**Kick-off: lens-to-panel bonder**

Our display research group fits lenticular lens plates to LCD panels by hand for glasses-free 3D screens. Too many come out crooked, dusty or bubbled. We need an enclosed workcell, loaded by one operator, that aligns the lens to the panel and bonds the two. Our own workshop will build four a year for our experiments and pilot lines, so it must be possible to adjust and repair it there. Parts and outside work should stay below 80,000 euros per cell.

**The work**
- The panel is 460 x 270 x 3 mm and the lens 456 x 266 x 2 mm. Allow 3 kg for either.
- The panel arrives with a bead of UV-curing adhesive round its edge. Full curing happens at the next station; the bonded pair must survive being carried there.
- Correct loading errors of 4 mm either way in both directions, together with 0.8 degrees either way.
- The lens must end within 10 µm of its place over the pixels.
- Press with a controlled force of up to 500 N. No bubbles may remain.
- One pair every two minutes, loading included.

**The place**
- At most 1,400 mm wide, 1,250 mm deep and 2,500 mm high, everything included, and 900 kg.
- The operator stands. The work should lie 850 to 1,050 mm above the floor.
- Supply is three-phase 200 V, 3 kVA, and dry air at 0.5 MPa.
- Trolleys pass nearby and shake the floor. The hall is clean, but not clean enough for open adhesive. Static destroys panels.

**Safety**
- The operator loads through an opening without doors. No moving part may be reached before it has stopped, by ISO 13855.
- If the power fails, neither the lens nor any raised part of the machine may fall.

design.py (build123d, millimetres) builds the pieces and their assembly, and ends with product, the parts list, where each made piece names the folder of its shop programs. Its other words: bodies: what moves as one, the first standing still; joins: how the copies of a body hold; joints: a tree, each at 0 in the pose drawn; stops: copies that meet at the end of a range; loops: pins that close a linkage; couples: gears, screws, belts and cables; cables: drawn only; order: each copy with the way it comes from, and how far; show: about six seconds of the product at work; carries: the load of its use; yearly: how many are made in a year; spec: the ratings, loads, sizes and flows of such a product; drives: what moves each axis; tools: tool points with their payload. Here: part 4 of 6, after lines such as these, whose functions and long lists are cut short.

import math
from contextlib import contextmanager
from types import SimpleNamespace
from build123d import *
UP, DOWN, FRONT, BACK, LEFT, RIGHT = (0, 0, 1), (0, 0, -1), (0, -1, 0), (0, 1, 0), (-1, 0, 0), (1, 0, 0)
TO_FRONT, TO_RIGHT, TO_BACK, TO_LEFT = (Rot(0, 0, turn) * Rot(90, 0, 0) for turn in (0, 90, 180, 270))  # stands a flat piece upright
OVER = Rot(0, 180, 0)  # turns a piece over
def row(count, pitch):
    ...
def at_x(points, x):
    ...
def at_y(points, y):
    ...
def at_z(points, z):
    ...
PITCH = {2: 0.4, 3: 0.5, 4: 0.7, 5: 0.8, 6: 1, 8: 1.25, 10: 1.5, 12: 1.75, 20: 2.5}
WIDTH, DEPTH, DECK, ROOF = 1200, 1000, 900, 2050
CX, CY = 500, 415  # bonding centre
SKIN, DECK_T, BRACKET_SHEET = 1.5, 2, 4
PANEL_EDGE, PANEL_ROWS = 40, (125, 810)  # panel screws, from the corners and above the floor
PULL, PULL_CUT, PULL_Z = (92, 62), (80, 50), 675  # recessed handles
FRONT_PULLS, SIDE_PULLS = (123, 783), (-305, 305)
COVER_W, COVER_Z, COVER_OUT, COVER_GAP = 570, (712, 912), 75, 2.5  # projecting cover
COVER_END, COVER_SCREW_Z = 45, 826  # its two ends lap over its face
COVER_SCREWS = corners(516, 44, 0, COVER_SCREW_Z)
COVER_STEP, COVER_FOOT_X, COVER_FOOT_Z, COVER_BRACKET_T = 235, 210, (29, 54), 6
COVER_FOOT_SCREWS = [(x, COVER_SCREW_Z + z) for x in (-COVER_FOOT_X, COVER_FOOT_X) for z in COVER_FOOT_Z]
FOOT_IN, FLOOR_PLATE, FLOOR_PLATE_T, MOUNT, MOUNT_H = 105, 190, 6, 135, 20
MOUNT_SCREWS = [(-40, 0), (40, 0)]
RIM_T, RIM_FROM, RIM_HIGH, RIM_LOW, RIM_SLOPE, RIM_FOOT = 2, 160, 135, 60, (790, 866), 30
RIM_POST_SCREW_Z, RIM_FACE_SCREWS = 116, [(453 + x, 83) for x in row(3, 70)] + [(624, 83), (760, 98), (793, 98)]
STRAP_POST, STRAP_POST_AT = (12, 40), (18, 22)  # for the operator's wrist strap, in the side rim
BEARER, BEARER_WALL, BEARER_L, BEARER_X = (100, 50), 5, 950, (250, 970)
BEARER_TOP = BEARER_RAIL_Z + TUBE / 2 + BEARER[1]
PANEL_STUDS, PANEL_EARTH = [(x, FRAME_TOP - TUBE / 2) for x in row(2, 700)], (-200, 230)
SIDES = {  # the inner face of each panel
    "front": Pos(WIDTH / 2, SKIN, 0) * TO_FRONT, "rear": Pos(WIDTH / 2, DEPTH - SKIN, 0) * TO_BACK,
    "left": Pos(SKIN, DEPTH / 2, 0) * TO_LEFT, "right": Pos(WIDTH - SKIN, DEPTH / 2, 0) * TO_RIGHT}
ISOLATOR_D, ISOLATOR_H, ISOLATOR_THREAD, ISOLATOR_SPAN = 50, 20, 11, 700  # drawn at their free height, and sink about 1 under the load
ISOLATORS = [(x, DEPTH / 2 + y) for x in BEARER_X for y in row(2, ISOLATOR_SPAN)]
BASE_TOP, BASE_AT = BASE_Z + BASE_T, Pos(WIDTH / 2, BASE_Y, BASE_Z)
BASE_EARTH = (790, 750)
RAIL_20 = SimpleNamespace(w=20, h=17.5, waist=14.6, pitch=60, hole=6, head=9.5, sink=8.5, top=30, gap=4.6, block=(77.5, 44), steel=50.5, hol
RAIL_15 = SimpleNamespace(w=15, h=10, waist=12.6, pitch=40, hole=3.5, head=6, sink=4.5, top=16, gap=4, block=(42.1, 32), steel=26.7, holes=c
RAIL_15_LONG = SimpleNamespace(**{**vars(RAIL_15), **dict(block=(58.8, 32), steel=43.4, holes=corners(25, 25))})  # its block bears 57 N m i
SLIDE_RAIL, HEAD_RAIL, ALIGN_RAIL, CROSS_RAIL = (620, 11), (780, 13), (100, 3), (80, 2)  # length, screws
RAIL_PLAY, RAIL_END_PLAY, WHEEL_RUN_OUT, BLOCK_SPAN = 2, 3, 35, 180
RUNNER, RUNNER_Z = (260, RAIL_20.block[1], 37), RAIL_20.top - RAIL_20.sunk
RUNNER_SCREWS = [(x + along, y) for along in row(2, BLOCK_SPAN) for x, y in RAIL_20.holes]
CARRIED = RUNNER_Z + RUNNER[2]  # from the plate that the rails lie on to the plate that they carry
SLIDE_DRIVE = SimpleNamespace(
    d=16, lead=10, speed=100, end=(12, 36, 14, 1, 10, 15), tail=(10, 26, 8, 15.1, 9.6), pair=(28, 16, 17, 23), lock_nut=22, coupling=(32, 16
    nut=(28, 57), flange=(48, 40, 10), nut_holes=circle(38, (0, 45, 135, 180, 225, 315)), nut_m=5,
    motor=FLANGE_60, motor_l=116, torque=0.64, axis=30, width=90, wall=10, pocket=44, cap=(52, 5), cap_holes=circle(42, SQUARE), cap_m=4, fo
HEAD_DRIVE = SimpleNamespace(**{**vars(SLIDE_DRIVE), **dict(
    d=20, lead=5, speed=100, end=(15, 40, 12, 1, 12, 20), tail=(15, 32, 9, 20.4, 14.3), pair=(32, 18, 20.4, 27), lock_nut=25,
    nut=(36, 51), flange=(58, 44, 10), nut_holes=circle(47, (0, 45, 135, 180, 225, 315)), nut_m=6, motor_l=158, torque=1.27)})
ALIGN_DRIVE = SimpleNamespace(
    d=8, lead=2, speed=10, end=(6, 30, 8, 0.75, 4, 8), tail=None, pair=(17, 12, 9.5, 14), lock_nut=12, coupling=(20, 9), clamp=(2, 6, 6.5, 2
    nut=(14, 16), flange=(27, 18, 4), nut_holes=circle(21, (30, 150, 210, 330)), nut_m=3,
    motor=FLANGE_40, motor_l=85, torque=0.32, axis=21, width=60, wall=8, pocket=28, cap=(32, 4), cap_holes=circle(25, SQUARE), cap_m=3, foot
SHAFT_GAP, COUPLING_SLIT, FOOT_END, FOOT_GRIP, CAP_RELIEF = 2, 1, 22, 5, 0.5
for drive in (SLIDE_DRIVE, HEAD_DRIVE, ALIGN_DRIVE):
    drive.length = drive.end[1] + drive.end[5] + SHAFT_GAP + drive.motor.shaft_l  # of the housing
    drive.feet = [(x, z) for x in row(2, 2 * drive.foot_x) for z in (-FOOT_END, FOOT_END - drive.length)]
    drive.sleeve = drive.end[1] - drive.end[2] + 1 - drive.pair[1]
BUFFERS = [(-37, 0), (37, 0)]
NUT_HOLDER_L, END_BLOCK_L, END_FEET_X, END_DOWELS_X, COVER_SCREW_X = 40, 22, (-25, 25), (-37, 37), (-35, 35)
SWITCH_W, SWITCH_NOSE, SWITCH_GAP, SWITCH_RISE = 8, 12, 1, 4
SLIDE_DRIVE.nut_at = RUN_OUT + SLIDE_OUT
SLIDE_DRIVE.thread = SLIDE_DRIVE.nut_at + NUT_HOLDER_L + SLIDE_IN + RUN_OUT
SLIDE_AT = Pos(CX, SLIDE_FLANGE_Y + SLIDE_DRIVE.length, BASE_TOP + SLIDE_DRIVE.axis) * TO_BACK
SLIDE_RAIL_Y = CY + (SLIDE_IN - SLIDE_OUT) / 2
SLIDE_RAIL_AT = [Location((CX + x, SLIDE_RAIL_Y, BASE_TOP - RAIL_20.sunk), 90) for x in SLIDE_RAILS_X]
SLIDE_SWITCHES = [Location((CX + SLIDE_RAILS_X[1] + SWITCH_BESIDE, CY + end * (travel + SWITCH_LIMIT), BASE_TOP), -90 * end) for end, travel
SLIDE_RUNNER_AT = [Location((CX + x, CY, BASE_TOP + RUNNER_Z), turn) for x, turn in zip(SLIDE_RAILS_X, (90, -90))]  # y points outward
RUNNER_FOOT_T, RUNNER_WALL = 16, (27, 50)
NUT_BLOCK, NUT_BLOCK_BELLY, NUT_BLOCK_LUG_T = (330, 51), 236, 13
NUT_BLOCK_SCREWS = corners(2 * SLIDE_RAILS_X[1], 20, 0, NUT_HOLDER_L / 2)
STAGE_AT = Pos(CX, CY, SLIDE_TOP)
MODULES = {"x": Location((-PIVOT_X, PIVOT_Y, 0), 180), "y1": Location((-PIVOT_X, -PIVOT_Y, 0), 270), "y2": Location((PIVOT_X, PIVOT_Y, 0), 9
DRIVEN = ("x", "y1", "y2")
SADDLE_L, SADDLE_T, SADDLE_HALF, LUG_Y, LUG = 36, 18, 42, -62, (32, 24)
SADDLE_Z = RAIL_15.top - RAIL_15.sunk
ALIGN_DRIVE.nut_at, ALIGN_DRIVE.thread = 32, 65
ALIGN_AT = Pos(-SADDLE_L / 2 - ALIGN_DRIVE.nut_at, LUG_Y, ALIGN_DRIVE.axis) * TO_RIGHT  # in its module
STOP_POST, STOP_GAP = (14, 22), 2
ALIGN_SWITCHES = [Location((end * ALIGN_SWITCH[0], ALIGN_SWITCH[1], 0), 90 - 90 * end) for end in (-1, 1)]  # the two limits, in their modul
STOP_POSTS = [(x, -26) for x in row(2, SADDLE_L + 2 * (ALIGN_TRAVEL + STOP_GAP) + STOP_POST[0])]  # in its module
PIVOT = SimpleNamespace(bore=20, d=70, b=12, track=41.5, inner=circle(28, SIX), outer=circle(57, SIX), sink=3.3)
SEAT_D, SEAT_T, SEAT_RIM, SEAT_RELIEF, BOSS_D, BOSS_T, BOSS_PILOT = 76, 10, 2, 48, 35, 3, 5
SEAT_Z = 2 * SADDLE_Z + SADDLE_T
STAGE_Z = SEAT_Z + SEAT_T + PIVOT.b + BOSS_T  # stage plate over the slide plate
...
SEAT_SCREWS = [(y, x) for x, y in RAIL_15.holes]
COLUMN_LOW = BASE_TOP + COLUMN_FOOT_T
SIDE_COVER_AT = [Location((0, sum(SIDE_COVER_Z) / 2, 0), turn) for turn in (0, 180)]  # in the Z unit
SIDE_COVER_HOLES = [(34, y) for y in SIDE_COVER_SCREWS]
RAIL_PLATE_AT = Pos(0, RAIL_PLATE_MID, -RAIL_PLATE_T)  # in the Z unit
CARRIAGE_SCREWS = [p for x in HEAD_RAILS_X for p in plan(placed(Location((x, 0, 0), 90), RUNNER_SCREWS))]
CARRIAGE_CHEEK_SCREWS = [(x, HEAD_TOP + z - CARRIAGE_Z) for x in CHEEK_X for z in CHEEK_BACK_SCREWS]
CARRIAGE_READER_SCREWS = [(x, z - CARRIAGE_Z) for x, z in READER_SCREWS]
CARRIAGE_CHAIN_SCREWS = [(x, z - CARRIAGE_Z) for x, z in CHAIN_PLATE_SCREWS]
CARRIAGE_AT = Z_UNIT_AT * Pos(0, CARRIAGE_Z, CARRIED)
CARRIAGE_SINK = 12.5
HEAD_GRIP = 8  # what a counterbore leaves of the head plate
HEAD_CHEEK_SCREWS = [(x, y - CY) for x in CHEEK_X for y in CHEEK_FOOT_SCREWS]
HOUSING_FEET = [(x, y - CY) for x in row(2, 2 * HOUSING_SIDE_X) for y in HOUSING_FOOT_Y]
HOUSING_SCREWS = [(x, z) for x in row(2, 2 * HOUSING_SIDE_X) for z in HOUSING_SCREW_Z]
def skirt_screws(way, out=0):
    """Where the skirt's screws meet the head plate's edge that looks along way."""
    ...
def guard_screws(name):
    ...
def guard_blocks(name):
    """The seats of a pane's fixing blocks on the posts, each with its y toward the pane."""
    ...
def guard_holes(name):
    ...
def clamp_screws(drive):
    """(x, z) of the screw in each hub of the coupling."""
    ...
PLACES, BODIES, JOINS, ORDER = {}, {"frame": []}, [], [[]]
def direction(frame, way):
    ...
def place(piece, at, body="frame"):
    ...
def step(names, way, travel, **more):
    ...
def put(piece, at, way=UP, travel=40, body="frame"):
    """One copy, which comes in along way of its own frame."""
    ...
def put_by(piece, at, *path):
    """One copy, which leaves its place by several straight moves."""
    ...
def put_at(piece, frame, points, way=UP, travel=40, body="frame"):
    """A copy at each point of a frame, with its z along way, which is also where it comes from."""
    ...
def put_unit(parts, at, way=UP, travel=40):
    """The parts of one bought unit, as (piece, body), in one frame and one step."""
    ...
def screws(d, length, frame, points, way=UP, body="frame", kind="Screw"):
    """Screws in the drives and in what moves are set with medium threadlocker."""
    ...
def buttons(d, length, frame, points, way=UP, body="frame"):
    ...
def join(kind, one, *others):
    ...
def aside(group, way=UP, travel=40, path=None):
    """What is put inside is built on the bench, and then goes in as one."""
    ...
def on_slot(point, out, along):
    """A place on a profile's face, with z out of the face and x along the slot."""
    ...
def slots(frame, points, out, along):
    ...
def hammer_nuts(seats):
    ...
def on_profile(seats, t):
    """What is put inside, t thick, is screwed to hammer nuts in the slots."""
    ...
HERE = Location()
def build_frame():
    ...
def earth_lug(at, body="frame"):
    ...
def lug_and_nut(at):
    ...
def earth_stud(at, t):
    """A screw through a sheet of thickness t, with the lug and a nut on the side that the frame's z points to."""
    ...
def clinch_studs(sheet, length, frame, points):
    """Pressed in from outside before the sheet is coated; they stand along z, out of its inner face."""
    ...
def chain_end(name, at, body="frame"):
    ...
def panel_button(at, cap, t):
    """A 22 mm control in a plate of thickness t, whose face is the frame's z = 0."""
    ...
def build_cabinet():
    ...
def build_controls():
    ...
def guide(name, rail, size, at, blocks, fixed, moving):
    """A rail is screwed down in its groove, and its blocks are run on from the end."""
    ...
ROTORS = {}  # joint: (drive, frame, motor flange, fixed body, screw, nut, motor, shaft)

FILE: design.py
def screw_drive(joint, name, drive, at, plate, holder, fixed, moving, motor_turn=0, **way_in):
    """A ball screw with its nut's holder, bearings, coupling and motor, set onto dowels in its plate."""
    rotor, nut_at, (d, length) = f"{joint} rotor", at * Pos(0, 0, drive.nut_at), drive.dowel
    far = drive.thread - drive.nut_at + 30
    join("press", plate, *put_at(f"Dowel {d}x{length}", at, [(x, y - length / 2, z) for x, y, z in drive_dowels(drive)], BACK, length, fixed))
    with aside(f"{joint} drive", **way_in):
        screw, nut = place(f"{name} ball screw", at, rotor), place(f"{name} ball nut", nut_at, moving)
        step([screw, nut], direction(at, BACK), 40)
        step([place(*holder, moving)], direction(at, UP), far)
        nut_screws = buttons if drive.tail else screws  # low heads leave the buffers their stroke before the bearing cap's screws
        nut_screws(drive.nut_m, 20 if drive.tail else 10, nut_at, at_z(drive.nut_holes, -drive.flange[2]), DOWN, moving)
        with aside(f"{joint} housing", direction(at, DOWN), 80):
            put(f"{name} housing", at, body=fixed)
            put_unit([(f"{name} bearing outer", fixed), (f"{name} bearing inner", rotor)], at)
            put(f"{name} bearing cap", at, body=fixed)
            buttons(drive.cap_m, 3 * drive.cap_m if drive.tail else 8, at, at_z(drive.cap_holes, drive.cap[1]), body=fixed)
            if drive.tail:
                put_at("Buffer", at, at_z(BUFFERS, 0))
        lock_at = -drive.pair[1] - drive.sleeve
        put(f"{name} sleeve", at * Pos(0, 0, lock_at), DOWN, drive.length, rotor)
        put(f"{name} lock nut", at * Pos(0, 0, lock_at), DOWN, drive.length, rotor)
        with aside(f"{joint} coupling", direction(at, DOWN), drive.length):
            coupling = put(f"{name} coupling", at, body=rotor)
            screws(*drive.clamp[:2], at, at_y(clamp_screws(drive), drive.clamp[3]), BACK, rotor)
        flange = at * Location((0, 0, -drive.length), motor_turn)
        motor, shaft = put_unit([(f"{name} motor", fixed), (f"{name} motor shaft", rotor)], flange, DOWN)
        screws(drive.motor.m, 16 if drive.tail else 12, flange, at_z(drive.motor.holes, -drive.motor.t), DOWN, fixed)
        join("clamp", coupling, screw, shaft)
        if drive.tail:
            end = at * Pos(0, 0, drive.thread)
            join("press", put_unit([(f"{name} tail inner", rotor), (f"{name} tail outer", fixed)], end)[0], screw)
            join("snap", put(f"{name} circlip", end * Pos(0, 0, drive.tail[2]), UP, 10, rotor), screw)
            with aside(f"{joint} end block", direction(at, UP), 60):
                put(f"{name} end block", end)
                put_at("Buffer", end, at_z(BUFFERS, 0), DOWN)
    seat_y = FOOT_GRIP * drive.foot_m + 10 - drive.axis
    screws(drive.foot_m, FOOT_GRIP * drive.foot_m + 20, at, at_y(drive.feet, seat_y), BACK, fixed)
    if drive.tail:
        screws(6, 50, at, [(x, seat_y, z) for x, _, z in end_feet(drive)], BACK, fixed)
    ROTORS[joint] = SimpleNamespace(drive=drive, at=at, flange=flange, fixed=fixed, screw=screw, nut=nut, motor=motor, shaft=shaft)


def limit_switches(frames, body="frame"):
    for at in frames:
        put("Switch spacer", at, body=body)
        put("Limit switch", at * Pos(0, 0, SWITCH_RISE), body=body)
        buttons(3, 20, at, [(0, 0, SWITCH_RISE + SWITCH_W)], body=body)


def build_slide():
    put_at("Isolator", HERE, at_z(ISOLATORS, BEARER_TOP))
    put_at("Lock nut M10", HERE, at_z(ISOLATORS, BEARER_TOP - BEARER_WALL), DOWN, 30)
    base = put_by("Base plate", BASE_AT, (0, 0, 5), (0, -DEPTH, 0))  # in from the front, under the deck rail
    screws(10, 45, HERE, at_z(ISOLATORS, BASE_TOP))
    earth_lug(Pos(*BASE_EARTH, BASE_TOP))
    chain_end("Slide", SLIDE_CHAIN.fixed)
    for at in SLIDE_RAIL_AT:
        guide("Slide", RAIL_20, SLIDE_RAIL, at, [CY - SLIDE_RAIL_Y + x for x in row(2, BLOCK_SPAN)], "frame", "slide")
    limit_switches(SLIDE_SWITCHES)
    for at in SLIDE_RUNNER_AT:
        put("Slide runner", at, body="slide")
        screws(5, 16, at, at_z(RUNNER_SCREWS, RUNNER_FOOT_T - 5.5), body="slide")
    screw_drive("slide", "Slide", SLIDE_DRIVE, SLIDE_AT, base, ("Nut block", NUT_BLOCK_AT), "frame", "slide", path=[(0, 0, 12), (0, 110, 0), (0, 0, 170)])
    screws(6, 20, NUT_BLOCK_AT, at_y(NUT_BLOCK_SCREWS, NUT_BLOCK_TOP - NUT_BLOCK_LUG_T / 2), BACK, "slide")
    put("Slide cover", SLIDE_COVER_AT, UP, 120)
    buttons(4, 8, SLIDE_COVER_AT, at_z(SLIDE_COVER_SCREWS, SKIN))
    plate = put("Slide plate", STAGE_AT, UP, 110, "slide")
    screws(6, 20, STAGE_AT, at_z(SLIDE_PLATE_SCREWS, -7), body="slide")
    put("Junction box", STAGE_AT * Pos(*STAGE_BOX), body="slide")
    screws(4, 12, STAGE_AT, at_z(around(STAGE_BOX, JUNCTION_SCREWS), 4), body="slide")
    put("Chain shelf", STAGE_AT, LEFT, 170, "slide")
    screws(4, 12, STAGE_AT, at_z(CHAIN_SHELF_SCREWS, BRACKET_SHEET), body="slide")
    chain_end("Slide", SLIDE_CHAIN.moving, "slide")
    for name in MODULES:
        build_module(name, plate)


def build_module(name, plate):
    """One corner of the stage: two crossed guides and a pivot."""
    at, saddle, pivot = STAGE_AT * MODULES[name], f"saddle {name}", f"pivot {name}"
    guide("Align", RAIL_15_LONG, ALIGN_RAIL, at * LOWER_RAIL_AT, [0], "slide", saddle)
    holder = "Saddle", at * Pos(0, 0, SADDLE_Z)
    if name in DRIVEN:
        limit_switches([at * switch for switch in ALIGN_SWITCHES], "slide")
        screw_drive(f"align {name}", "Align", ALIGN_DRIVE, at * ALIGN_AT, plate, holder, "slide", saddle, 180 if name == "x" else 0, way=UP, travel=100)
        put_at("Stop post", at, at_z(STOP_POSTS, 0), body="slide")
        screws(6, 35, at, at_z(STOP_POSTS, STOP_POST[1]), body="slide")
    else:
        put(*holder, body=saddle)
    screws(3, 16, holder[1], at_z(RAIL_15_LONG.holes, SADDLE_T - 5.5), body=saddle)
    guide("Cross", RAIL_15, CROSS_RAIL, holder[1] * UPPER_RAIL_AT, [0], saddle, pivot)
    put("Pivot seat", at * Pos(0, 0, SEAT_Z), body=pivot)
    screws(3, 8, at, at_z(SEAT_SCREWS, SEAT_Z + 4.5), body=pivot)
    bearing = at * Pos(0, 0, SEAT_Z + SEAT_T)
    put_unit([("Pivot outer ring", pivot), ("Pivot inner ring", "table")], bearing)
    screws(3, 16, bearing, at_z(PIVOT.outer, PIVOT.b - PIVOT.sink), body=pivot)
    put("Pivot boss", bearing * Pos(0, 0, PIVOT.b), body="table")


STAGE_PLATE_AT, TABLE_AT, LIFT_AT = STAGE_AT * Pos(0, 0, STAGE_Z), Pos(CX, CY, TABLE_TOP), Pos(CX, CY, LIFT_Z)
CYLINDER_ELBOWS = [STAGE_PLATE_AT * Pos(0, -CYLINDER.side / 2, -z) * TO_FRONT for z in CYLINDER.ports]
TABLE_ELBOWS = [TABLE_AT * Pos(*at, -TABLE_T) * Rot(180, 0, 0) for at in TABLE_PORTS]


def build_table():
    at, t = STAGE_PLATE_AT, STAGE_PLATE_T
    with aside("stage plate", UP, 70):
        plate = put("Stage plate", at, body="table")
        join("press", plate, *put_at("Guide bush", at, at_z(LIFT_RODS, t), body="table"))
        cylinder = [place("Lift cylinder", at, "table"), place("Lift rod", at, "lift"), *[place("Reed switch", at * Rot(0, 0, turn), "table") for turn in (0, 180)]]
        step(cylinder, DOWN, 30)
        screws(5, 16, at, at_z(CYLINDER.holes, t - 5.5), body="table")
        for elbow in CYLINDER_ELBOWS:
            put("Throttle elbow", elbow, body="table")
    for module in MODULES.values():
        screws(3, 20, at * module, at_z(PIVOT.inner, t - 3.5), body="table")
    put("Pusher", LIFT_AT * Pos(0, 0, -PUSHER_L), body="lift")
    with aside("lift plate", UP, 50):
        put("Lift plate", LIFT_AT, body="lift")
        put_at("Lift pin", LIFT_AT, at_z(LIFT_PINS, LIFT_PLATE_T), body="lift")
        screws(3, 12, LIFT_AT, at_z(LIFT_PINS, 0), DOWN, "lift")
        step([place("Guide rod", LIFT_AT * Pos(*p), "lift") for p in LIFT_RODS], DOWN, 10)
        screws(4, 12, LIFT_AT, at_z(LIFT_RODS, LIFT_PLATE_T), body="lift")
    buttons(6, 25, LIFT_AT, [(0, 0, LIFT_PLATE_T)], body="lift")
    for k, p in enumerate(ADJUSTERS):
        with aside(f"adjuster {k + 1}"):
            put("Table adjuster", TABLE_AT * Pos(*p, -TABLE_T), body="table")
            put("Thin nut M12", at * Pos(*p, t), DOWN, body="table")
    with aside("table", UP, 50):
        put("Table", TABLE_AT, body="table")
        put_at("Datum pin", TABLE_AT, at_z(DATUMS, 0), body="table")
        screws(4, 25, TABLE_AT, at_z(DATUMS, -TABLE_T), DOWN, "table")
        for elbow in TABLE_ELBOWS:
            put("Elbow", elbow, body="table")
    screws(6, 20, TABLE_AT, at_z(ADJUSTERS, -8), body="table")


DESK_TOP = DESK_AT * Pos(0, 0, DESK_H)
IONISER_FACE = IONISER_AT * Pos(0, 0, IONISER_Z) * TO_FRONT
SENSOR_AT = SENSOR_STAND_AT * Pos(-SENSOR_SCREW_X, 0, SENSOR_STAND[1])


def emitter(bar):
    return bar.at * Pos(0, 0, CURTAIN_FOOT)


def receiver(bar):
    return bar.at * Pos(0, 0, POST_TOP) * OVER


def build_column_and_deck():
    with aside("column", UP, 200):
        foot = put("Column foot", COLUMN_AT)
        join("weld", put("Column", Pos(CX, COLUMN_Y, COLUMN_LOW)), foot, put("Column cap", Pos(CX, COLUMN_Y, COLUMN_TOP)))
    join("press", foot, *put_at("Dowel 10x40", COLUMN_AT, at_z(COLUMN_DOWELS, COLUMN_FOOT_T - COLUMN_DOWEL_L), travel=45))
    screws(12, 40, COLUMN_AT, at_z(COLUMN_SCREWS, COLUMN_FOOT_T))
    under = Pos(0, 0, -DECK_T)
    with aside("deck", UP, COLUMN_TOP - DECK + 30):
        put("Deck", Pos(0, 0, DECK - DECK_T))
        for at, d in DECK_CABLE_HOLES:
            put(f"Grommet {d}", Pos(*at, DECK), UP, 10)
        put_at("Box spacer", DESK_AT, at_z(DESK_SCREWS, 0))
        screws(4, 8, DESK_AT * under, at_z(DESK_SCREWS, 0), DOWN)
        with aside("operator's box", UP, 70):
            put("Operator box", DESK_TOP)
            for x, cap in zip(DESK_BUTTONS, ("Blue button", "Green button")):
                panel_button(DESK_TOP * Pos(x, 0), cap, SKIN)
            put("Stop guard", DESK_TOP * Pos(DESK_STOP, 0))
            panel_button(DESK_TOP * Pos(DESK_STOP, 0, SKIN), "Stop button", 2 * SKIN)
        buttons(4, 8, DESK_TOP, at_z(DESK_SCREWS, 0))
        for turn in (0, 180):
            put("Ioniser leg", IONISER_AT * Rot(0, 0, turn))
        screws(4, 6, IONISER_AT * under, at_z(IONISER_FEET, 0), DOWN)
        step([place("Ioniser", IONISER_FACE), place("Ioniser grille", IONISER_FACE * Pos(0, -8, IONISER[1] / 2 - 6))], UP, 100)
        for way in (LEFT, RIGHT):
            screws(5, 10, IONISER_FACE, [(way[0] * (IONISER[0] / 2 + BRACKET_SHEET), 0, 0)], way)
        put_at("Curtain spacer", HERE, at_z(CURTAIN_DECK_SCREWS, DECK))
        put("Facet curtain", emitter(FACET_CURTAIN))
        buttons(5, 16, HERE, at_z(CURTAIN_DECK_SCREWS, CURTAIN_FOOT + 3))
        put_at("Lock nut M5", under, at_z(CURTAIN_DECK_SCREWS, DECK), DOWN, 15)
        earth_stud(EARTH_AT["deck"], DECK_T)
        put("UV source", UV_SOURCE_AT)
        screws(4, 8, UV_SOURCE_AT * under, at_z(UV_SOURCE_FEET, 0), DOWN)
    buttons(5, 8, HERE, at_z(DECK_SCREWS, DECK))
    put("Sensor stand", SENSOR_STAND_AT)
    buttons(5, 12, HERE, at_z([STAND_SCREW], DECK + BRACKET_SHEET))
    put("Work sensor", SENSOR_AT)
    screws(4, 12, SENSOR_AT, [(0, 0, 7)])
    with aside("trough", RIGHT, 12):
        put("Cable trough", TROUGH_AT)
        chain_end("Head", HEAD_CHAIN.fixed)
        put_at("Lock nut M5", HEAD_CHAIN.fixed, at_z(CHAIN_SCREWS, -SKIN), DOWN, 15)
    buttons(5, 10, TROUGH_AT, at_x(TROUGH_SCREWS, SKIN), RIGHT)
    put("Valve plate", VALVE_PLATE_AT, LEFT)
    buttons(5, 10, VALVE_PLATE_AT, at_x(VALVE_PLATE_SCREWS, -BRACKET_SHEET), LEFT)
    for piece, at in zip(("Seal unit", "Vacuum unit"), VACUUM_UNITS):
        put(piece, VALVE_PLATE_AT * TO_FRONT * Pos(*at))
        screws(4, 10, VALVE_PLATE_AT * TO_FRONT * Pos(*at), at_z(VACUUM_UNIT_SCREWS, 5))

def build_z_unit():
    unit, drive = Z_UNIT_AT, Z_UNIT_AT * HEAD_DRIVE_AT
    plate = put("Rail plate", unit * RAIL_PLATE_AT)
    screws(8, 30, unit, at_z(RAIL_PLATE_SCREWS, 0), kind="Sunk screw")
    scale_at = unit * Pos(COLUMN[0] / 2, SCALE_Z[0], -RAIL_PLATE_T / 2) * Rot(0, 90, 0)
    join("glue", plate, put("Linear scale", scale_at, UP, 15))
    screws(3, 10, scale_at, [(0, z - SCALE_Z[0], 2.8) for z in SCALE_SCREWS])
    limit_switches([unit * at for at in HEAD_SWITCHES])
    for at in SIDE_COVER_AT:
        put("Side cover", unit * at)
        buttons(4, 8, unit * at, at_z(SIDE_COVER_HOLES, SCREW_COVER_T))
    for at in HEAD_RAIL_AT:
        guide("Head", RAIL_20, HEAD_RAIL, unit * at, [CARRIAGE_Z - HEAD_RAIL_Z + x for x in row(2, BLOCK_SPAN)], "frame", "head")
    screw_drive("head", "Head", HEAD_DRIVE, drive, plate, ("Yoke", drive * Pos(0, 0, HEAD_DRIVE.nut_at)), "frame", "head", way=FRONT, travel=80)
    end = drive * Pos(0, 0, HEAD_DRIVE.thread + END_BLOCK_L)
    put("Dust cap", end, UP, 15)
    put_at("Button screw M3x8", end, at_z(DUST_CAP_SCREWS, DUST_CAP_FLANGE[1]), travel=60)
    for x, way in zip(HEAD_RAILS_X, (LEFT, RIGHT)):
        put("Runner", unit * Location((x, CARRIAGE_Z, RUNNER_Z), 90), body="head")
        screws(6, 55, drive * Pos(0, 0, HEAD_DRIVE.nut_at), at_x(YOKE_SCREWS, way[0] * (YOKE_HALF + RUNNER[1])), way, "head")
    cover = unit * Pos(0, 0, 2 * HEAD_DRIVE.axis)
    put("Screw cover", cover * Pos(0, SCREW_COVER_Z[0]))
    buttons(4, 8, cover, at_z(SCREW_COVER_SCREWS, SCREW_COVER_T))
    with aside("carriage", FRONT, 100):
        put("Carriage", CARRIAGE_AT, body="head")
        for x in CHEEK_X:
            put("Cheek", Pos(CX + x, CHEEK_TOE, HEAD_TOP) * TO_RIGHT, LEFT, body="head")
        screws(6, 25, CARRIAGE_AT, at_z(CARRIAGE_CHEEK_SCREWS, 7), DOWN, "head")
        put("Scale reader", unit, DOWN, body="head")
        put_at("Washer M4", CARRIAGE_AT, at_z(CARRIAGE_READER_SCREWS, CARRIAGE_T - 8), body="head")
        screws(4, 20, CARRIAGE_AT, at_z(CARRIAGE_READER_SCREWS, CARRIAGE_T - 8 + 0.8), body="head")
        put("Chain plate", CARRIAGE_AT, DOWN, body="head")
        buttons(5, 12, CARRIAGE_AT, at_z(CARRIAGE_CHAIN_SCREWS, -BRACKET_SHEET), DOWN, "head")
        chain_end("Head", HEAD_CHAIN.moving, "head")
    screws(5, 50, CARRIAGE_AT, at_z(CARRIAGE_SCREWS, CARRIAGE_T - CARRIAGE_SINK), body="head")


HOLDER_AT, CELL_AT = Pos(CX, CY, HOLDER_Z), HEAD_AT * Pos(0, 0, CELL_SUNK - HEAD_PLATE_T)
HOLDER_ELBOWS = [HOLDER_AT * Location((*at, HOLDER_T), 90) for at in (HOLDER_PORT, SEAL_CUP)]
CAMERA_CLAMPS = {}


def build_camera(side):
    at, slide, focus = HEAD_AT * CAMERA_AT[side], f"{side} camera slide", f"{side} camera"
    with aside(focus, UP, 220):
        CAMERA_CLAMPS[slide] = put_unit([("Camera slideway", "head"), ("Camera slider", slide)], at)
        CAMERA_CLAMPS[focus] = put_unit([("Focus stand", slide), ("Focus slider", focus)], at)
        screws(4, 12, at, at_z(FOCUS_FEET, 28), body=slide)
        put("Camera mount", at * Pos(CAMERA_MOUNT_X, 0) * TO_RIGHT, body=focus)
        screws(3, 8, at, at_x(FOCUS_SCREWS, CAMERA_MOUNT_X + CAMERA_MOUNT_T - 3.2), RIGHT, focus)
        put("Camera", at * Pos(CAMERA_OUT, 0, LENS_Z + CAMERA_LENS[1]), RIGHT, body=focus)
        screws(3, 10, at, at_x(CAMERA_SCREWS, CAMERA_MOUNT_X), LEFT, focus)
        put("Camera lens", at * Pos(CAMERA_OUT, 0, LENS_Z), DOWN, 10, focus)
    screws(4, 16, at, at_z(CAMERA_STAGE_SCREWS, 6), body="head")


def build_head():
    at, top = HEAD_AT, HOLDER_AT * Pos(0, 0, HOLDER_T)
    with aside("head plate", FRONT, 200):
        put("Head plate", at, body="head")
        step([place("Load cell", CELL_AT * Pos(*p), "head") for p in CELLS], DOWN, 20)
        screws(4, 16, CELL_AT, at_z([p for cell in CELLS for p in around(cell, CELL_SCREWS)], HEAD_GRIP), body="head")
        for x in row(2, 2 * HOUSING_SIDE_X):
            put("Housing side", at * Pos(x, 0), body="head")
        screws(4, 16, at, at_z(HOUSING_FEET, -HEAD_GRIP), DOWN, "head")
        put("Viewing lens", at * Pos(*VIEWER), body="head")
        screws(4, 16, at, at_z(VIEWER_SCREWS, 8), body="head")
        put("Viewing camera", at * Pos(*VIEWER, VIEWER_LENS[1]), body="head")
        earth_lug(at * Pos(*HEAD_EARTH), "head")
        put("Bridge amplifier", at * Pos(*HEAD_BOX), body="head")
        screws(4, 12, at, at_z(around(HEAD_BOX, JUNCTION_SCREWS), 4), body="head")
    screws(6, 20, at, at_z(HEAD_CHEEK_SCREWS, -HEAD_GRIP), DOWN, "head")
    with aside("holder", DOWN, 60):
        holder = put("Lens holder", HOLDER_AT, body="head")
        join("press", holder, put("Seal cup", HOLDER_AT * Pos(*SEAL_CUP), DOWN, 20, "head"))
        for elbow in HOLDER_ELBOWS:
            put("Elbow", elbow, body="head")
        for clamp_at in UV_CLAMP_AT:
            clamp = put("UV clamp", top * clamp_at, body="head")
            screws(4, 16, top * clamp_at, at_z(UV_CLAMP_SCREWS, UV_CLAMP_T), body="head")
            join("clamp", clamp, put("UV head", top * clamp_at, body="head"))
            screws(4, 20, top * clamp_at, [(UV_PINCH_X, -UV_CLAMP[1] / 2, UV_CLAMP_T / 2)], FRONT, "head")
        put_at("Holder spacer", top, at_z(CELLS, -SPACER_SUNK), body="head")
    screws(6, 60, HOLDER_AT, at_z(CELLS, HOLDER_SINK), DOWN, "head")
    for side in CAMERA_AT:
        build_camera(side)
    with aside("camera housing", UP, HOUSING_H + 10):
        put("Camera housing", at, body="head")
        put_at("Grommet 40", at, [HOUSING_CABLE_WAY], BACK, 10, "head")
    for y, way in ((HOUSING_Y[0], FRONT), (HOUSING_Y[1], BACK)):
        buttons(4, 8, at, at_y(HOUSING_SCREWS, y - CY), way, "head")
    put("Rear skirt", at, BACK, body="head")
    put("Head skirt", at, FRONT, HEAD[1] + 10, "head")
    for way in (FRONT, BACK, LEFT, RIGHT):
        buttons(4, 8, at, skirt_screws(way, SKIN), way, "head")
    buttons(4, 6, at, at_y([SKIRT_CORNER_SCREW], -HEAD[1] / 2), FRONT, "head")
    put_at("Thin nut M4", at, at_y([SKIRT_CORNER_SCREW], SKIN - HEAD[1] / 2), BACK, 10, "head")


def corner_bracket(corner, out, up, foot_in_slot):
    """Stands in the corner between a post's face, which looks along out, and the deck or a rail, which looks along up."""
    at = on_slot(corner, up, out)
    seats = slots(at, [(0, 0, BRACKET_HOLE)], RIGHT, UP) + (slots(at, [(BRACKET_HOLE, 0, 0)], UP, RIGHT) if foot_in_slot else [])
    with on_profile(seats, BRACKET_T):
        put("Corner bracket", at, RIGHT)
    if not foot_in_slot:
        buttons(5, 12, at, [(BRACKET_HOLE, 0, BRACKET_T)])


def joint_screws(points, way):
    """M8 screws through one profile into the end of another; the points lie on the first one's axis."""
    screws(8, 35, Pos(*[v * (EDGE - SLOT_DEEP) for v in way]), points, way)


def build_enclosure():
    for name, ((x, y), side) in POSTS.items():
        piece = "Guard post" if name.startswith("right") else "Rail post" if x >= MIDDLE_X else "Tie post"
        post = put(piece, Location((x, y, DECK), 180 if side == RIGHT else 0))
        if name == "right front":
            join("press", post, *put_at("Cable bush", Pos(x, y, TOWER_LEAD_Z), [(0, EDGE, 0)], BACK))
        corner_bracket((x + side[0] * EDGE, y + side[1] * EDGE, DECK), side, UP, False)
    ties = [("Front tie", EDGE, INNER_X, y, TIE_Z) for y in (EDGE, DEPTH - EDGE)] + [("Rear tie", MIDDLE_X, WIDTH - EDGE, DEPTH - EDGE, z) for z in (LOW_TIE_Z, TIE_Z)]
    for piece, left, right, y, z in ties:
        put(piece, Pos(left + EDGE, y, z) * TO_RIGHT, RIGHT if y > EDGE else LEFT)
        joint_screws([(left, y, z)], LEFT)
        joint_screws([(right, y, z)], RIGHT)
    put("Front top rail", Pos(0, EDGE, TOP_RAIL_Z) * TO_RIGHT, BACK)
    put("Rear top rail", Pos(0, DEPTH - EDGE, TOP_RAIL_Z) * TO_RIGHT, BACK)
    put("Right top rail", Pos(WIDTH - EDGE, HOOD_END[1], TOP_RAIL_Z) * TO_BACK, BACK)
    joint_screws([(*at, TOP_RAIL_Z) for at, _ in POSTS.values()], UP)
    put("Left top rail", Pos(EDGE, PROFILE, TOP_RAIL_Z) * TO_BACK, BACK)
    for x, y, out in ((EDGE, PROFILE, BACK), (EDGE, DEPTH - PROFILE, FRONT), (WIDTH - EDGE, DEPTH - PROFILE, FRONT)):
        corner_bracket((x, y, POST_TOP), out, DOWN, True)
    for y in CROSS_RAILS_Y:
        put("Roof beam", Pos(PROFILE, y, TOP_RAIL_Z) * TO_RIGHT, BACK)
        joint_screws([(EDGE, y, TOP_RAIL_Z)], LEFT)
        joint_screws([(WIDTH - EDGE, y, TOP_RAIL_Z)], RIGHT)
    put("Facet rail", FACET_AT * Pos(FACET_RAIL[0], EDGE, TOP_RAIL_Z) * TO_RIGHT, BACK)
    with on_profile([on_slot((*at, ROOF), UP, along) for at, along in ROOF_SCREWS], ROOF_T), aside("roof"):
        put("Roof", Pos(0, 0, ROOF))
        fan = Pos(*FAN_AT, ROOF + ROOF_T)
        step([place("Fan filter unit", fan), *[place("Fan switch", fan * Pos(344, y, FAN_H + 14)) for y in FAN_SWITCHES]], UP, 40)
        buttons(5, 10, fan, at_z(FAN_SCREWS, -ROOF_T), DOWN)


LIGHT_BOX_AT = Pos(LIGHT_BOX_X, DEPTH - PROFILE, TIE_Z) * TO_FRONT
TOWER_FOOT = Pos(*TOWER_AT, TOWER_Z)


def hang_guard(name):
    at = GUARDS[name][0]
    for seat_at in guard_blocks(name):
        hammer_nuts([at * seat_at])
        put("Pane block", at * seat_at, UP, 15)
        put_at("Button screw M5x12", at * seat_at, [(0, 0, BRACKET_T)], UP, 2 * PANE_BLOCK[2])
    hammer_nuts(slots(at, at_z(guard_screws(name), 0), UP, BACK))
    pane = put(name, at, UP, 30)
    put_at("Pane screw", at, at_z(guard_holes(name), GUARD_T), UP, 25)
    if name == "Corner guard":
        join("glue", pane, *[put("Cable clip", Pos(WIDTH + GUARD_T, CABLE_CLIP_Y, z) * TO_RIGHT) for z in CABLE_CLIPS_Z])


def build_fittings():
    hang_guard("Front guard")
    side = Pos(WIDTH, 0, DECK)
    put("Side rim", side)
    put_at("Strap post", side, at_x([STRAP_POST_AT], 0), RIGHT, 20)
    put_at("Lock nut M5", side, at_x([STRAP_POST_AT], -RIM_T), LEFT, 15)
    rim = Pos(0, 0, DECK)
    with on_profile(slots(rim, [(INNER_X, 0, RIM_POST_SCREW_Z)], FRONT, UP), RIM_T):
        put("Front rim", rim, FRONT)
    buttons(5, 10, rim, at_z(RIM_SCREWS + SIDE_RIM_SCREWS, RIM_T))
    put("Front curtain", emitter(FRONT_CURTAIN), UP, RIM_HIGH + 10)
    put_at("Button screw M5x12", HERE, at_z(CURTAIN_RIM_SCREWS, CURTAIN_FOOT + 3), UP, RIM_HIGH + 20)
    buttons(4, 6, rim, at_y(RIM_FACE_SCREWS, -RIM_T), FRONT)
    put_at("Thin nut M4", rim, at_y(RIM_FACE_SCREWS, 0), BACK, 10)
    with on_profile(slots(HERE, [(x, CROSS_RAILS_Y[0], POST_TOP) for x in HANGER_SCREWS_X], DOWN, RIGHT), HANGER_T), aside("monitor", DOWN, 30):
        put("Monitor hanger", HANGER_AT)
        put_unit([("Monitor", "frame"), ("Monitor screen", "frame")], MONITOR_AT)
        screws(4, 10, MONITOR_AT, at_z(VESA, -HANGER_T), DOWN)
    with on_profile(slots(PENDANT_HOLDER_AT, [(0, 0, z) for z in PENDANT_POST_Z], LEFT, UP), BRACKET_SHEET):
        put("Pendant holder", PENDANT_HOLDER_AT, LEFT, 30)
    step([place("Pendant", PENDANT_AT, "pendant"), place("Pendant stop", PENDANT_AT * Pos(0, 44, PENDANT[2]), "pendant")], direction(PENDANT_AT, BACK), PENDANT_LIFT)
    with on_profile(slots(LIGHT_BOX_AT, [(x, 0, 0) for x in LIGHT_BOX_EARS], UP, RIGHT), 3):
        put("Lighting controller", LIGHT_BOX_AT)
    for piece, bar in (("Front curtain", FRONT_CURTAIN), ("Facet curtain", FACET_CURTAIN)):
        with on_profile(slots(receiver(bar), at_z(bar.screws, 0), UP, RIGHT), 3):
            put(piece, receiver(bar))
    *tower, flange = slots(HERE, [(WIDTH - EDGE, HOOD_END[1], z) for z in HOOD_FLANGE_SCREWS], FRONT, UP)
    seats = slots(HERE, [(x, 0, TOP_RAIL_Z) for x in HOOD_RAIL_SCREWS], FRONT, RIGHT) + slots(HERE, at_y(HOOD_POST_SCREWS, 0), FRONT, UP)
    seats += slots(FACET_AT, [(x, 0, TOP_RAIL_Z) for x in FACET_SCREWS], FRONT, RIGHT)
    with on_profile(tower, HOOD_T + TOWER_BRACKET_T):
        with on_profile([*seats, flange], HOOD_T):
            put("Hood", Pos(0, 0, ROOF), FRONT, 320)
        put("Tower bracket", TOWER_BRACKET_AT, FRONT)
    parts = [place("Tower pole", TOWER_FOOT), place("Tower body", TOWER_FOOT * Pos(0, 0, TOWER_POLE[1]))]
    for k, piece in enumerate(("Green tier", "Amber tier", "Red tier", "Tower cap")):
        parts.append(place(piece, TOWER_FOOT * Pos(0, 0, TOWER_POLE[1] + TOWER_BODY + k * TOWER_TIER)))
    step(parts, UP, 40)
    put("Tower nut", TOWER_FOOT * Pos(0, 0, -TOWER_BRACKET_T) * OVER)
    for name in list(GUARDS)[:-1]:
        hang_guard(name)


def build_covers():
    for side, piece, span, pulls in (("left", "Side panel", DEPTH, SIDE_PULLS), ("right", "Side panel", DEPTH, SIDE_PULLS), ("rear", "Rear panel", WIDTH, SIDE_PULLS), ("front", "Front panel", WIDTH, [x - WIDTH / 2 for x in FRONT_PULLS])):
        at = SIDES[side]
        with aside(f"{side} panel", direction(at, UP), 60):
            sheet = put(piece, at)
            clinch_studs(sheet, 20, at * OVER, PANEL_STUDS)
            clinch_studs(sheet, 12, EARTH_AT[side], [(0, 0)])
            lug_and_nut(EARTH_AT[side])
            for x in pulls:
                join("snap", put("Panel pull", at * Pos(x, PULL_Z, SKIN)), sheet)
            if side == "rear":
                put("Cabinet fan", at * Pos(*CABINET_FAN), DOWN)
                buttons(4, 10, at, at_z(around(CABINET_FAN, CABINET_FAN_SCREWS), SKIN))
        buttons(5, 8, at, at_z(panel_screws(span) + [(0, PANEL_ROWS[0])] * (span == WIDTH), SKIN))
    for turn in (HERE, OVER):
        put("Cover bracket", Pos(CX, 0, COVER_SCREW_Z) * turn, FRONT)
    screws(5, 16, Pos(CX, 0, 0), at_y(COVER_FOOT_SCREWS, -COVER_BRACKET_T), FRONT)
    cover = Pos(CX, -COVER_OUT, 0) * TO_BACK
    with aside("cover", FRONT, 80):
        clinch_studs(put("Projecting cover", cover), 12, EARTH_AT["cover"], [(0, 0)])
        lug_and_nut(EARTH_AT["cover"])
    for piece in ("Left cover end", "Right cover end"):
        put(piece, cover, DOWN, 80)
    screws(6, 10, Pos(CX, 0, 0), at_y(COVER_SCREWS, -COVER_OUT), FRONT, kind="Black screw")


def build():
    build_frame()
    build_cabinet()
    build_controls()
    build_slide()
    build_table()
    build_column_and_deck()
    build_z_unit()
    build_head()
    build_enclosure()
    build_fittings()
    build_covers()
    panel = put("Display panel", TABLE_AT, UP, 150, "work")
    join("rests", put("Lens plate", TABLE_AT * Pos(0, 0, PANEL_T), UP, 150, "work"), panel)  # in use the holder brings the lens, on a bead of adhesive


build()


def copies(piece, shape):
    return [at * shape for at in PLACES[piece]]


# ---------------------------------------------------------------- materials, finishes and bought units

STEEL, SHEET_STEEL, TURNING_STEEL = "mild steel S235", "steel DC01", "free-cutting steel 11SMnPb30"
STAINLESS, TURNING_STAINLESS, ACETAL, ACRYLIC = "stainless steel 304", "stainless steel 303", "acetal (POM)", "acrylic"
ALUMINIUM, SHEET_ALUMINIUM, EXTRUSION = "aluminium 6061-T6", "aluminium 5052-H32", "aluminium 6063-T6"
IVORY, OFF_WHITE, BLUE_GREY, NAVY, GREY = "#d6d4bc paint", "#dfe0d4 paint", "#6f7096 paint", "#1c1e30 paint", "#77787a paint"
ANODISED, BLACK_ANODISED, BLACKENED, ZINC, NICKEL = "aluminium", "black anodised", "blackened steel", "zinc steel", "nickel"
POLISHED, BRIGHT, STEEL_FINISH, SMOKED = "polished stainless steel", "stainless steel", "steel", "#20222c plastic"

GUIDE_20, GUIDE_15 = "profile rail and carriage 20, standard, light preload, 17.8 kN", "miniature profile rail and carriage 15, light preload, 4.6 kN"
GUIDE_15_LONG = "miniature profile rail and long carriage 15, light preload, 6.4 kN"
SCREW_SETS = {name: f"ball screw and nut {size}, ground, light preload" for name, size in (("Slide", "16 x 10"), ("Head", "20 x 5"), ("Align", "8 x 2"))}
PAIRS = {"Slide": "matched angular contact bearings 7001, 12 x 28 x 16", "Head": "matched angular contact bearings 7002, 15 x 32 x 18", "Align": "matched angular contact bearings 706, 6 x 17 x 12"}
MOTORS = {
    "Slide": "AC servo motor 200 V 200 W, 0.64 N m, absolute encoder, at most 116 long, 24 V brake 1.3 N m with varistor, which closes in 20 ms",
    "Head": "AC servo motor 200 V 400 W, 1.27 N m, absolute encoder, 24 V brake with varistor, which closes in 20 ms",
    "Align": "AC servo motor 200 V 100 W, 0.32 N m, absolute encoder"}
CONTROLS = {
    "Amber lamp": "pilot lamp 22 mm, amber, 24 V", "Green button": "lit push button 22 mm, green, 24 V",
    "Blue button": "push button 22 mm, blue, 24 V", "Stop button": "emergency stop 22 mm, two break contacts, 24 V"}
PIVOT_BEARING, AIR_CYLINDER = "bolted crossed roller bearing 20 x 70 x 12, static 8.35 kN", "compact air cylinder 20 x 10, inside thread M6, with two reed switches"
CAMERA_STAGE, FOCUS_STAGE = "dovetail slide with clamp, travel 120", "upright dovetail focus slide with clamp, travel 10"
FAN_UNIT, FAN_IONISER = "fan filter unit 610 x 610 with HEPA filter, 200 V 90 W", "fan ioniser 24 V 8 W"
TOWER, LCD, TEACH_PENDANT = "signal tower 45, three tiers, on a pole, 24 V 4 W", "monitor 15 inch, VESA 75, 24 V 20 W", "teach pendant with hook, stop button, key switch and three-position enabling switch, 24 V"
ISOLATING_SWITCH, GAUGE = "rotary main switch, three poles, 32 A, lockable", "digital pressure switch, snap-in, 24 V"
AIR_REGULATOR, SHUT_OFF = "air regulator G1/4 with mounting nut, to 0.8 MPa", "lockable air shut-off valve G1/4 for a 22 mm hole"
VACUUM_REGULATOR = "vacuum regulator G1/4 with mounting nut, -1 to -100 kPa"
C_MOUNT = (25.4, 0.794)  # 1 inch x 32


def tapped(points, d, depth, way=UP, pitch=None):
    return [{"male": False, "d": d, "pitch": pitch or PITCH[d], "from": p, "to": tuple(Vector(p) - Vector(way) * depth)} for p in points]


def stud(d, start, end, pitch=None):
    return [{"male": True, "d": d, "pitch": pitch or PITCH[d], "from": (0, 0, start), "to": (0, 0, end)}]


def block_threads(rail):
    return tapped(at_z(rail.holes, rail.top), rail.m, rail.deep)


def screw_thread(drive):
    journal, length, thread, pitch = drive.end[:4]
    return stud(journal, thread - length, -length, pitch)


def lock_thread(drive):
    return tapped([(0, 0, 0)], drive.end[0], drive.end[2] - 3, pitch=drive.end[3])


def clamp_threads(drive):
    return tapped(at_y(clamp_screws(drive), -COUPLING_SLIT / 2), drive.clamp[0], drive.coupling[0] / 4, BACK)


def made(material, finish, **more):
    return {"material": material, "finish": finish, **more}


def bought(name, finish=None, grams=None, **more):
    return {"bought": name, **({"finish": finish, "grams": grams} if finish else {}), **more}


C_MOUNT_SOCKET = tapped([(0, 0, 0)], C_MOUNT[0], 5, DOWN, C_MOUNT[1])
MADE = {
    "Leg": made(STEEL, IVORY),
    "Leg cap": made(STEEL, IVORY),
    "Foot plate": made(STEEL, IVORY),
    "Floor rail": made(STEEL, IVORY),
    "Side rail": made(STEEL, IVORY),
    "Bearer rail": made(STEEL, IVORY),
    "Front deck rail": made(STEEL, IVORY),
    "Rear deck rail": made(STEEL, IVORY),
    "Left deck rail": made(STEEL, IVORY),
    "Right deck rail": made(STEEL, IVORY),
    "Bearer": made(STEEL, IVORY),
    "Deck bearer": made(STEEL, IVORY),
    "Tray rail": made(STEEL, IVORY),
    "Tray sill": made(STEEL, IVORY),
    "Floor plate": made(STEEL, BLACKENED),
    "Front panel": made(SHEET_STEEL, IVORY),
    "Side panel": made(SHEET_STEEL, IVORY),
    "Rear panel": made(SHEET_STEEL, IVORY),
    "Projecting cover": made(SHEET_STEEL, OFF_WHITE),
    "Left cover end": made(SHEET_STEEL, OFF_WHITE),
    "Right cover end": made(SHEET_STEEL, OFF_WHITE),
    "Cover bracket": made(STEEL, OFF_WHITE),
    "Air tray": made(SHEET_ALUMINIUM, ANODISED),
    "Power tray": made(SHEET_ALUMINIUM, ANODISED),
    "Cabinet floor": made(STEEL, ZINC),
    "Backplate": made(STEEL, ZINC),
    "Deck": made(STAINLESS, POLISHED),
    "Front rim": made(STAINLESS, POLISHED),
    "Side rim": made(STAINLESS, POLISHED),
    "Interface board": made("FR4", "green plastic"),
    "Base plate": made(STEEL, NICKEL),
    "Slide housing": made(ALUMINIUM, ANODISED),
    "Head housing": made(ALUMINIUM, ANODISED),
    "Align housing": made(ALUMINIUM, ANODISED),
    "Slide end block": made(ALUMINIUM, ANODISED),
    "Head end block": made(ALUMINIUM, ANODISED),
    "Nut block": made(ALUMINIUM, ANODISED),
    "Yoke": made(ALUMINIUM, ANODISED),
    "Runner": made(ALUMINIUM, ANODISED),
    "Slide runner": made(ALUMINIUM, ANODISED),
    "Slide cover": made(STAINLESS, BRIGHT),
    "Chain shelf": made(STEEL, ZINC),
    "Chain plate": made(STEEL, ZINC),
    "Slide bearing cap": made(TURNING_STEEL, BLACKENED),
    "Head bearing cap": made(TURNING_STEEL, BLACKENED),
    "Align bearing cap": made(TURNING_STEEL, BLACKENED),
    "Slide sleeve": made(TURNING_STEEL, BLACKENED),
    "Head sleeve": made(TURNING_STEEL, BLACKENED),
    "Align sleeve": made(TURNING_STEEL, BLACKENED),
    "Slide plate": made(ALUMINIUM, BLACK_ANODISED),
    "Saddle": made(ALUMINIUM, BLACK_ANODISED),
    "Stop post": made(TURNING_STEEL, BLACKENED),
    "Pivot seat": made(TURNING_STEEL, BLACKENED),
    "Pivot boss": made(TURNING_STEEL, BLACKENED),
    "Stage plate": made(ALUMINIUM, BLACK_ANODISED, threads=tapped(at_z(ADJUSTERS, STAGE_PLATE_T), 12, STAGE_PLATE_T)),
    "Lift plate": made(ALUMINIUM, ANODISED),
    "Lift pin": made(ACETAL, "white plastic"),
    "Guide rod": made(TURNING_STAINLESS, BRIGHT),
    "Pusher": made(TURNING_STAINLESS, BRIGHT),
    "Table adjuster": made(TURNING_STAINLESS, BRIGHT, threads=stud(12, -ADJUSTER_L - ADJUSTER_RELIEF[1], -ADJUSTER_L - ADJUSTER_STUD)),
    "Datum pin": made(ACETAL, "white plastic"),
    "Table": made(ALUMINIUM, BLACK_ANODISED),
    "Column": made(STEEL, GREY),
    "Column foot": made(STEEL, GREY),
    "Column cap": made(STEEL, GREY),
    "Rail plate": made(STEEL, NICKEL),
    "Screw cover": made(SHEET_ALUMINIUM, ANODISED),
    "Side cover": made(SHEET_ALUMINIUM, ANODISED),
    "Dust cap": made(ACETAL, "light grey plastic"),
    "Carriage": made(ALUMINIUM, BLACK_ANODISED),
    "Cheek": made(ALUMINIUM, BLACK_ANODISED),
    "Head plate": made(ALUMINIUM, BLACK_ANODISED),
    "Head skirt": made(SHEET_ALUMINIUM, NAVY),
    "Rear skirt": made(SHEET_ALUMINIUM, NAVY),
    "Holder spacer": made(TURNING_STAINLESS, BRIGHT),
    "Lens holder": made(ALUMINIUM, ANODISED),
    "UV clamp": made(ALUMINIUM, BLACK_ANODISED),
    "Camera mount": made(ALUMINIUM, BLACK_ANODISED),
    "Housing side": made(ALUMINIUM, NAVY),
    "Camera housing": made(SHEET_ALUMINIUM, NAVY),
    "Guard post": made(EXTRUSION, ANODISED),
    "Tie post": made(EXTRUSION, ANODISED),
    "Rail post": made(EXTRUSION, ANODISED),
    "Front tie": made(EXTRUSION, ANODISED),
    "Rear tie": made(EXTRUSION, ANODISED),
    "Front top rail": made(EXTRUSION, ANODISED),
    "Rear top rail": made(EXTRUSION, ANODISED),
    "Left top rail": made(EXTRUSION, ANODISED),
    "Right top rail": made(EXTRUSION, ANODISED),
    "Roof beam": made(EXTRUSION, ANODISED),
    "Facet rail": made(EXTRUSION, ANODISED),

    "Hood": made(SHEET_STEEL, BLUE_GREY),
    "Roof": made(SHEET_STEEL, BLUE_GREY),
    "Left guard": made(ACRYLIC, "clear"),
    "Left shade": made(ACRYLIC, SMOKED),
    "Rear guard": made(ACRYLIC, "clear"),
    "Right guard": made(ACRYLIC, "clear"),
    "Corner guard": made(ACRYLIC, "clear"),
    "Front guard": made(ACRYLIC, "clear"),
    "Tower bracket": made(STAINLESS, BRIGHT),
    "Monitor hanger": made(STEEL, NAVY),
    "Pendant holder": made(STEEL, NAVY),
    "Cable trough": made(SHEET_ALUMINIUM, ANODISED),
    "Valve plate": made(STEEL, NAVY),
    "Operator box": made(STAINLESS, POLISHED),
    "Stop guard": made(SHEET_STEEL, "#f0913c paint"),
    "Ioniser leg": made(STAINLESS, BRIGHT),
    "Sensor stand": made(STAINLESS, BRIGHT),
    "Seal cup": made("silicone", "black rubber"),
}
BOUGHT = {
    "Thin nut M20": bought("ISO4035 M20"),
    "Thin nut M12": bought("ISO4035 M12"),
    "Lock nut M10": bought("ISO7040 M10"),
    "Lock nut M5": bought("ISO7040 M5"),
    "Thin nut M4": bought("ISO4035 M4"),
    "Washer M4": bought("ISO7089 M4"),
    "Dowel 10x40": bought("ISO2338 10x40"),
    "Dowel 8x20": bought("ISO2338 8x20"),
    "Dowel 5x12": bought("ISO2338 5x12"),
    "Stud M5x20": bought("STUD M5x20"),
    "Stud M5x12": bought("STUD M5x12"),
    "Standoff": bought("STANDOFF M3x10"),
    "Hammer nut": bought("hammer nut for profile 30, slot 8, M5, steel", ZINC, 3.6, threads=tapped([(0, 0, 1.6)], 5, 5.8)),
    "Corner bracket": bought("die-cast corner bracket 28 x 28 for profile 30", ANODISED, 20),
    "Pane block": bought("die-cast panel fixing block for profile 30, slot 8, tapped M5", ANODISED, 34, threads=tapped([(0, EDGE, PANE_BLOCK_HOLE)], 5, 8, BACK)),
    "Pane screw": bought("button head screw M5 x 12 with a captive washer 15, stainless", BRIGHT, 4, threads=stud(5, 0, PANE_WASHER[1] - PANE_SCREW_L)),
    "Levelling mount": bought("machine levelling mount 135 square, M20, 15 kN", "dark grey paint", 2600, threads=stud(20, MOUNT_H + 16, 115) + tapped(at_z(MOUNT_SCREWS, 0), 6, 12, DOWN)),
    "Isolator": bought("rubber buffer mount 50 x 20 M10, stud 28 mm and tapped hole", "black rubber", 130, threads=stud(10, 0, -28) + tapped([(0, 0, ISOLATOR_H)], 10, ISOLATOR_THREAD)),
    "Slide rail": bought(GUIDE_20, STEEL_FINISH, 1370),
    "Slide block": bought(GUIDE_20, STEEL_FINISH, 300, threads=block_threads(RAIL_20)),
    "Head rail": bought(GUIDE_20, STEEL_FINISH, 1720),
    "Head block": bought(GUIDE_20, STEEL_FINISH, 300, threads=block_threads(RAIL_20)),
    "Align rail": bought(GUIDE_15_LONG, STEEL_FINISH, 106),
    "Align block": bought(GUIDE_15_LONG, STEEL_FINISH, 92, threads=block_threads(RAIL_15_LONG)),
    "Cross rail": bought(GUIDE_15, STEEL_FINISH, 85),
    "Cross block": bought(GUIDE_15, STEEL_FINISH, 59, threads=block_threads(RAIL_15)),
    "Slide ball screw": bought(SCREW_SETS["Slide"], STEEL_FINISH, 730, threads=screw_thread(SLIDE_DRIVE)),
    "Slide ball nut": bought(SCREW_SETS["Slide"], STEEL_FINISH, 240),
    "Slide bearing outer": bought(PAIRS["Slide"], STEEL_FINISH, 28),
    "Slide bearing inner": bought(PAIRS["Slide"], STEEL_FINISH, 14),
    "Slide lock nut": bought("precision lock nut M12 x 1", BLACKENED, 21, threads=lock_thread(SLIDE_DRIVE)),
    "Slide coupling": bought("clamping double-disc coupling 32, bores 10 and 14", ANODISED, 60, threads=clamp_threads(SLIDE_DRIVE)),
    "Slide motor": bought(MOTORS["Slide"], "black paint", 1300),
    "Slide motor shaft": bought(MOTORS["Slide"], STEEL_FINISH, 90),
    "Slide tail inner": bought("BEARING 6000"),
    "Slide tail outer": bought("BEARING 6000"),
    "Slide circlip": bought("external circlip DIN 471, 10 x 1", BLACKENED, 0.6, flexible=True),
    "Head ball screw": bought(SCREW_SETS["Head"], STEEL_FINISH, 1490, threads=screw_thread(HEAD_DRIVE)),
    "Head ball nut": bought(SCREW_SETS["Head"], STEEL_FINISH, 338),
    "Head bearing outer": bought(PAIRS["Head"], STEEL_FINISH, 42),
    "Head bearing inner": bought(PAIRS["Head"], STEEL_FINISH, 18),
    "Head lock nut": bought("precision lock nut M15 x 1", BLACKENED, 21, threads=lock_thread(HEAD_DRIVE)),
    "Head coupling": bought("clamping double-disc coupling 32, bores 12 and 14", ANODISED, 66, threads=clamp_threads(HEAD_DRIVE)),
    "Head motor": bought(MOTORS["Head"], "black paint", 1700),
    "Head motor shaft": bought(MOTORS["Head"], STEEL_FINISH, 100),
    "Head tail inner": bought("BEARING 6002"),
    "Head tail outer": bought("BEARING 6002"),
    "Head circlip": bought("external circlip DIN 471, 15 x 1", BLACKENED, 0.6, flexible=True),
    "Align ball screw": bought(SCREW_SETS["Align"], STEEL_FINISH, 33, threads=screw_thread(ALIGN_DRIVE)),
    "Align ball nut": bought(SCREW_SETS["Align"], STEEL_FINISH, 20),
    "Align bearing outer": bought(PAIRS["Align"], STEEL_FINISH, 9),
    "Align bearing inner": bought(PAIRS["Align"], STEEL_FINISH, 3),
    "Align lock nut": bought("precision lock nut M6 x 0.75", BLACKENED, 3, threads=lock_thread(ALIGN_DRIVE)),
    "Align coupling": bought("clamping double-disc coupling 20, bores 4 and 8", ANODISED, 15, threads=clamp_threads(ALIGN_DRIVE)),
    "Align motor": bought(MOTORS["Align"], "black paint", 470),
    "Align motor shaft": bought(MOTORS["Align"], STEEL_FINISH, 30),
    "Buffer": bought("urethane buffer 15 x 25, 95 Shore A, stud M4", "black rubber", 7, threads=stud(4, 0, -8)),
    "Pivot outer ring": bought(PIVOT_BEARING, STEEL_FINISH, 205),
    "Pivot inner ring": bought(PIVOT_BEARING, STEEL_FINISH, 85, threads=tapped(at_z(PIVOT.inner, PIVOT.b), 3, PIVOT.b)),
    "Lift cylinder": bought(AIR_CYLINDER, ANODISED, 120, threads=tapped(at_z(CYLINDER.holes, 0), 5, 10) + tapped([(0, -CYLINDER.side / 2, -z) for z in CYLINDER.ports], 5, 4.5, FRONT)),
    "Lift rod": bought(AIR_CYLINDER, STEEL_FINISH, 30, threads=tapped([(0, 0, CYLINDER.out)], 6, 12)),
    "Reed switch": bought(AIR_CYLINDER, "black plastic", 3),
    "Guide bush": bought("flanged polymer plain bush 8 x 10 x 10", "#d8c88a plastic", 0.6),
    "Elbow": bought("push-in elbow M5, 6 mm tube", "light grey plastic", 5, threads=stud(5, 0, -4)),
    "Throttle elbow": bought("push-in elbow M5 with meter-out throttle, 6 mm tube", "light grey plastic", 9, threads=stud(5, 0, -4)),
    "Switch spacer": bought("aluminium spacer for M3, 7 x 4", ANODISED, 0.3),
    "Limit switch": bought("inductive proximity switch 8 x 8, side sensing to 2.5 mm, 24 V", "dark grey plastic", 8),
    "Linear scale": bought("open linear scale 600 long, measuring length 550, 0.1 micron, self-adhesive, with a hole at each end", STEEL_FINISH, 168),
    "Scale reader": bought("reading head for a linear scale, 5 V", "black paint", 110, threads=tapped(at_z(READER_SCREWS, CARRIED), 4, 10)),
    "Load cell": bought("pancake load cell 50 x 25, 2 kN, 2 mV/V, tension and compression", STEEL_FINISH, 260, threads=tapped(at_z(CELL_SCREWS, 0), 4, 10) + tapped([(0, 0, -CELL_H)], 6, 13, DOWN)),
    "Bridge amplifier": bought("strain gauge amplifier for four bridges, 5 V excitation, four outputs 4 to 20 mA, 1 kHz, 24 V 4 W", BLACK_ANODISED, 130),
    "Junction box": bought("sensor junction box, 8 ports, 24 V", "black plastic", 120),
    "Slide chain end": bought("end bracket with tie comb, of an energy chain 50 x 17, radius 40, 450 long", "black plastic", 25, material="PA6"),
    "Head chain end": bought("end bracket with tie comb, of an energy chain 50 x 17, radius 48, 760 long", "black plastic", 25, material="PA6"),
    "Camera slideway": bought(CAMERA_STAGE, BLACK_ANODISED, 130),
    "Camera slider": bought(CAMERA_STAGE, BLACK_ANODISED, 60, threads=tapped(at_z(FOCUS_FEET, 22), 4, 7)),
    "Focus stand": bought(FOCUS_STAGE, BLACK_ANODISED, 75),
    "Focus slider": bought(FOCUS_STAGE, BLACK_ANODISED, 45, threads=tapped(at_x(FOCUS_SCREWS, CAMERA_MOUNT_X), 3, 7, RIGHT)),
    "Camera lens": bought("telecentric lens 1x with coaxial LED light, C-mount", BLACK_ANODISED, 90, threads=stud(C_MOUNT[0], CAMERA_LENS[1], CAMERA_LENS[1] + 4, C_MOUNT[1])),
    "Camera": bought("machine vision camera 29 x 29, 12 V 3 W, C-mount", "black paint", 70, threads=C_MOUNT_SOCKET + tapped([(-CAMERA[0] / 2, y, z - LENS_Z - CAMERA_LENS[1]) for y, z in CAMERA_SCREWS], 3, 5, LEFT)),
    "Viewing lens": bought("long zoom lens with flange, C-mount", BLACK_ANODISED, 1100, threads=stud(C_MOUNT[0], VIEWER_LENS[1], VIEWER_LENS[1] + 4, C_MOUNT[1])),
    "Viewing camera": bought("colour camera 42 round, 12 V 3 W, C-mount", "white paint", 140, threads=C_MOUNT_SOCKET),
    "UV head": bought("UV LED spot head 12 x 45, 365 nm, 5 V 3 W", ANODISED, 15),
    "UV source": bought("UV spot controller, four channels, 200 V 150 W", "black paint", 7500, threads=tapped(at_z(UV_SOURCE_FEET, 0), 4, 9, DOWN)),
    "Lighting controller": bought("LED lighting controller, two channels, 24 V 15 W", "#cfc8b4 plastic", 400),
    "Work sensor": bought("laser photoelectric sensor, 24 V", "dark grey plastic", 25),
    "Vacuum unit": bought("vacuum valve unit with filter, switch and check valve, normally open, 24 V 1 W", "black plastic", 160),
    "Seal unit": bought("vacuum valve unit with filter, switch and regulator to -3 kPa, normally closed, 24 V 1 W", "black plastic", 160),
    "Tray shim": bought("laminated peel-off shim washer 20 x 6.6, aluminium, 8 thick as sold", ANODISED, 3.8),
    "Tube plug": bought("ribbed plug for square tube 40 x 4", "black plastic", 8, material="LDPE"),
    "Panel pull": bought("snap-in recessed pull 92 x 62 for 1.5 sheet", "#8e8c80 plastic", 22, material="ABS"),
    "Fan filter unit": bought(FAN_UNIT, "white paint", 17000, threads=tapped(at_z(FAN_SCREWS, 0), 5, 12, DOWN)),
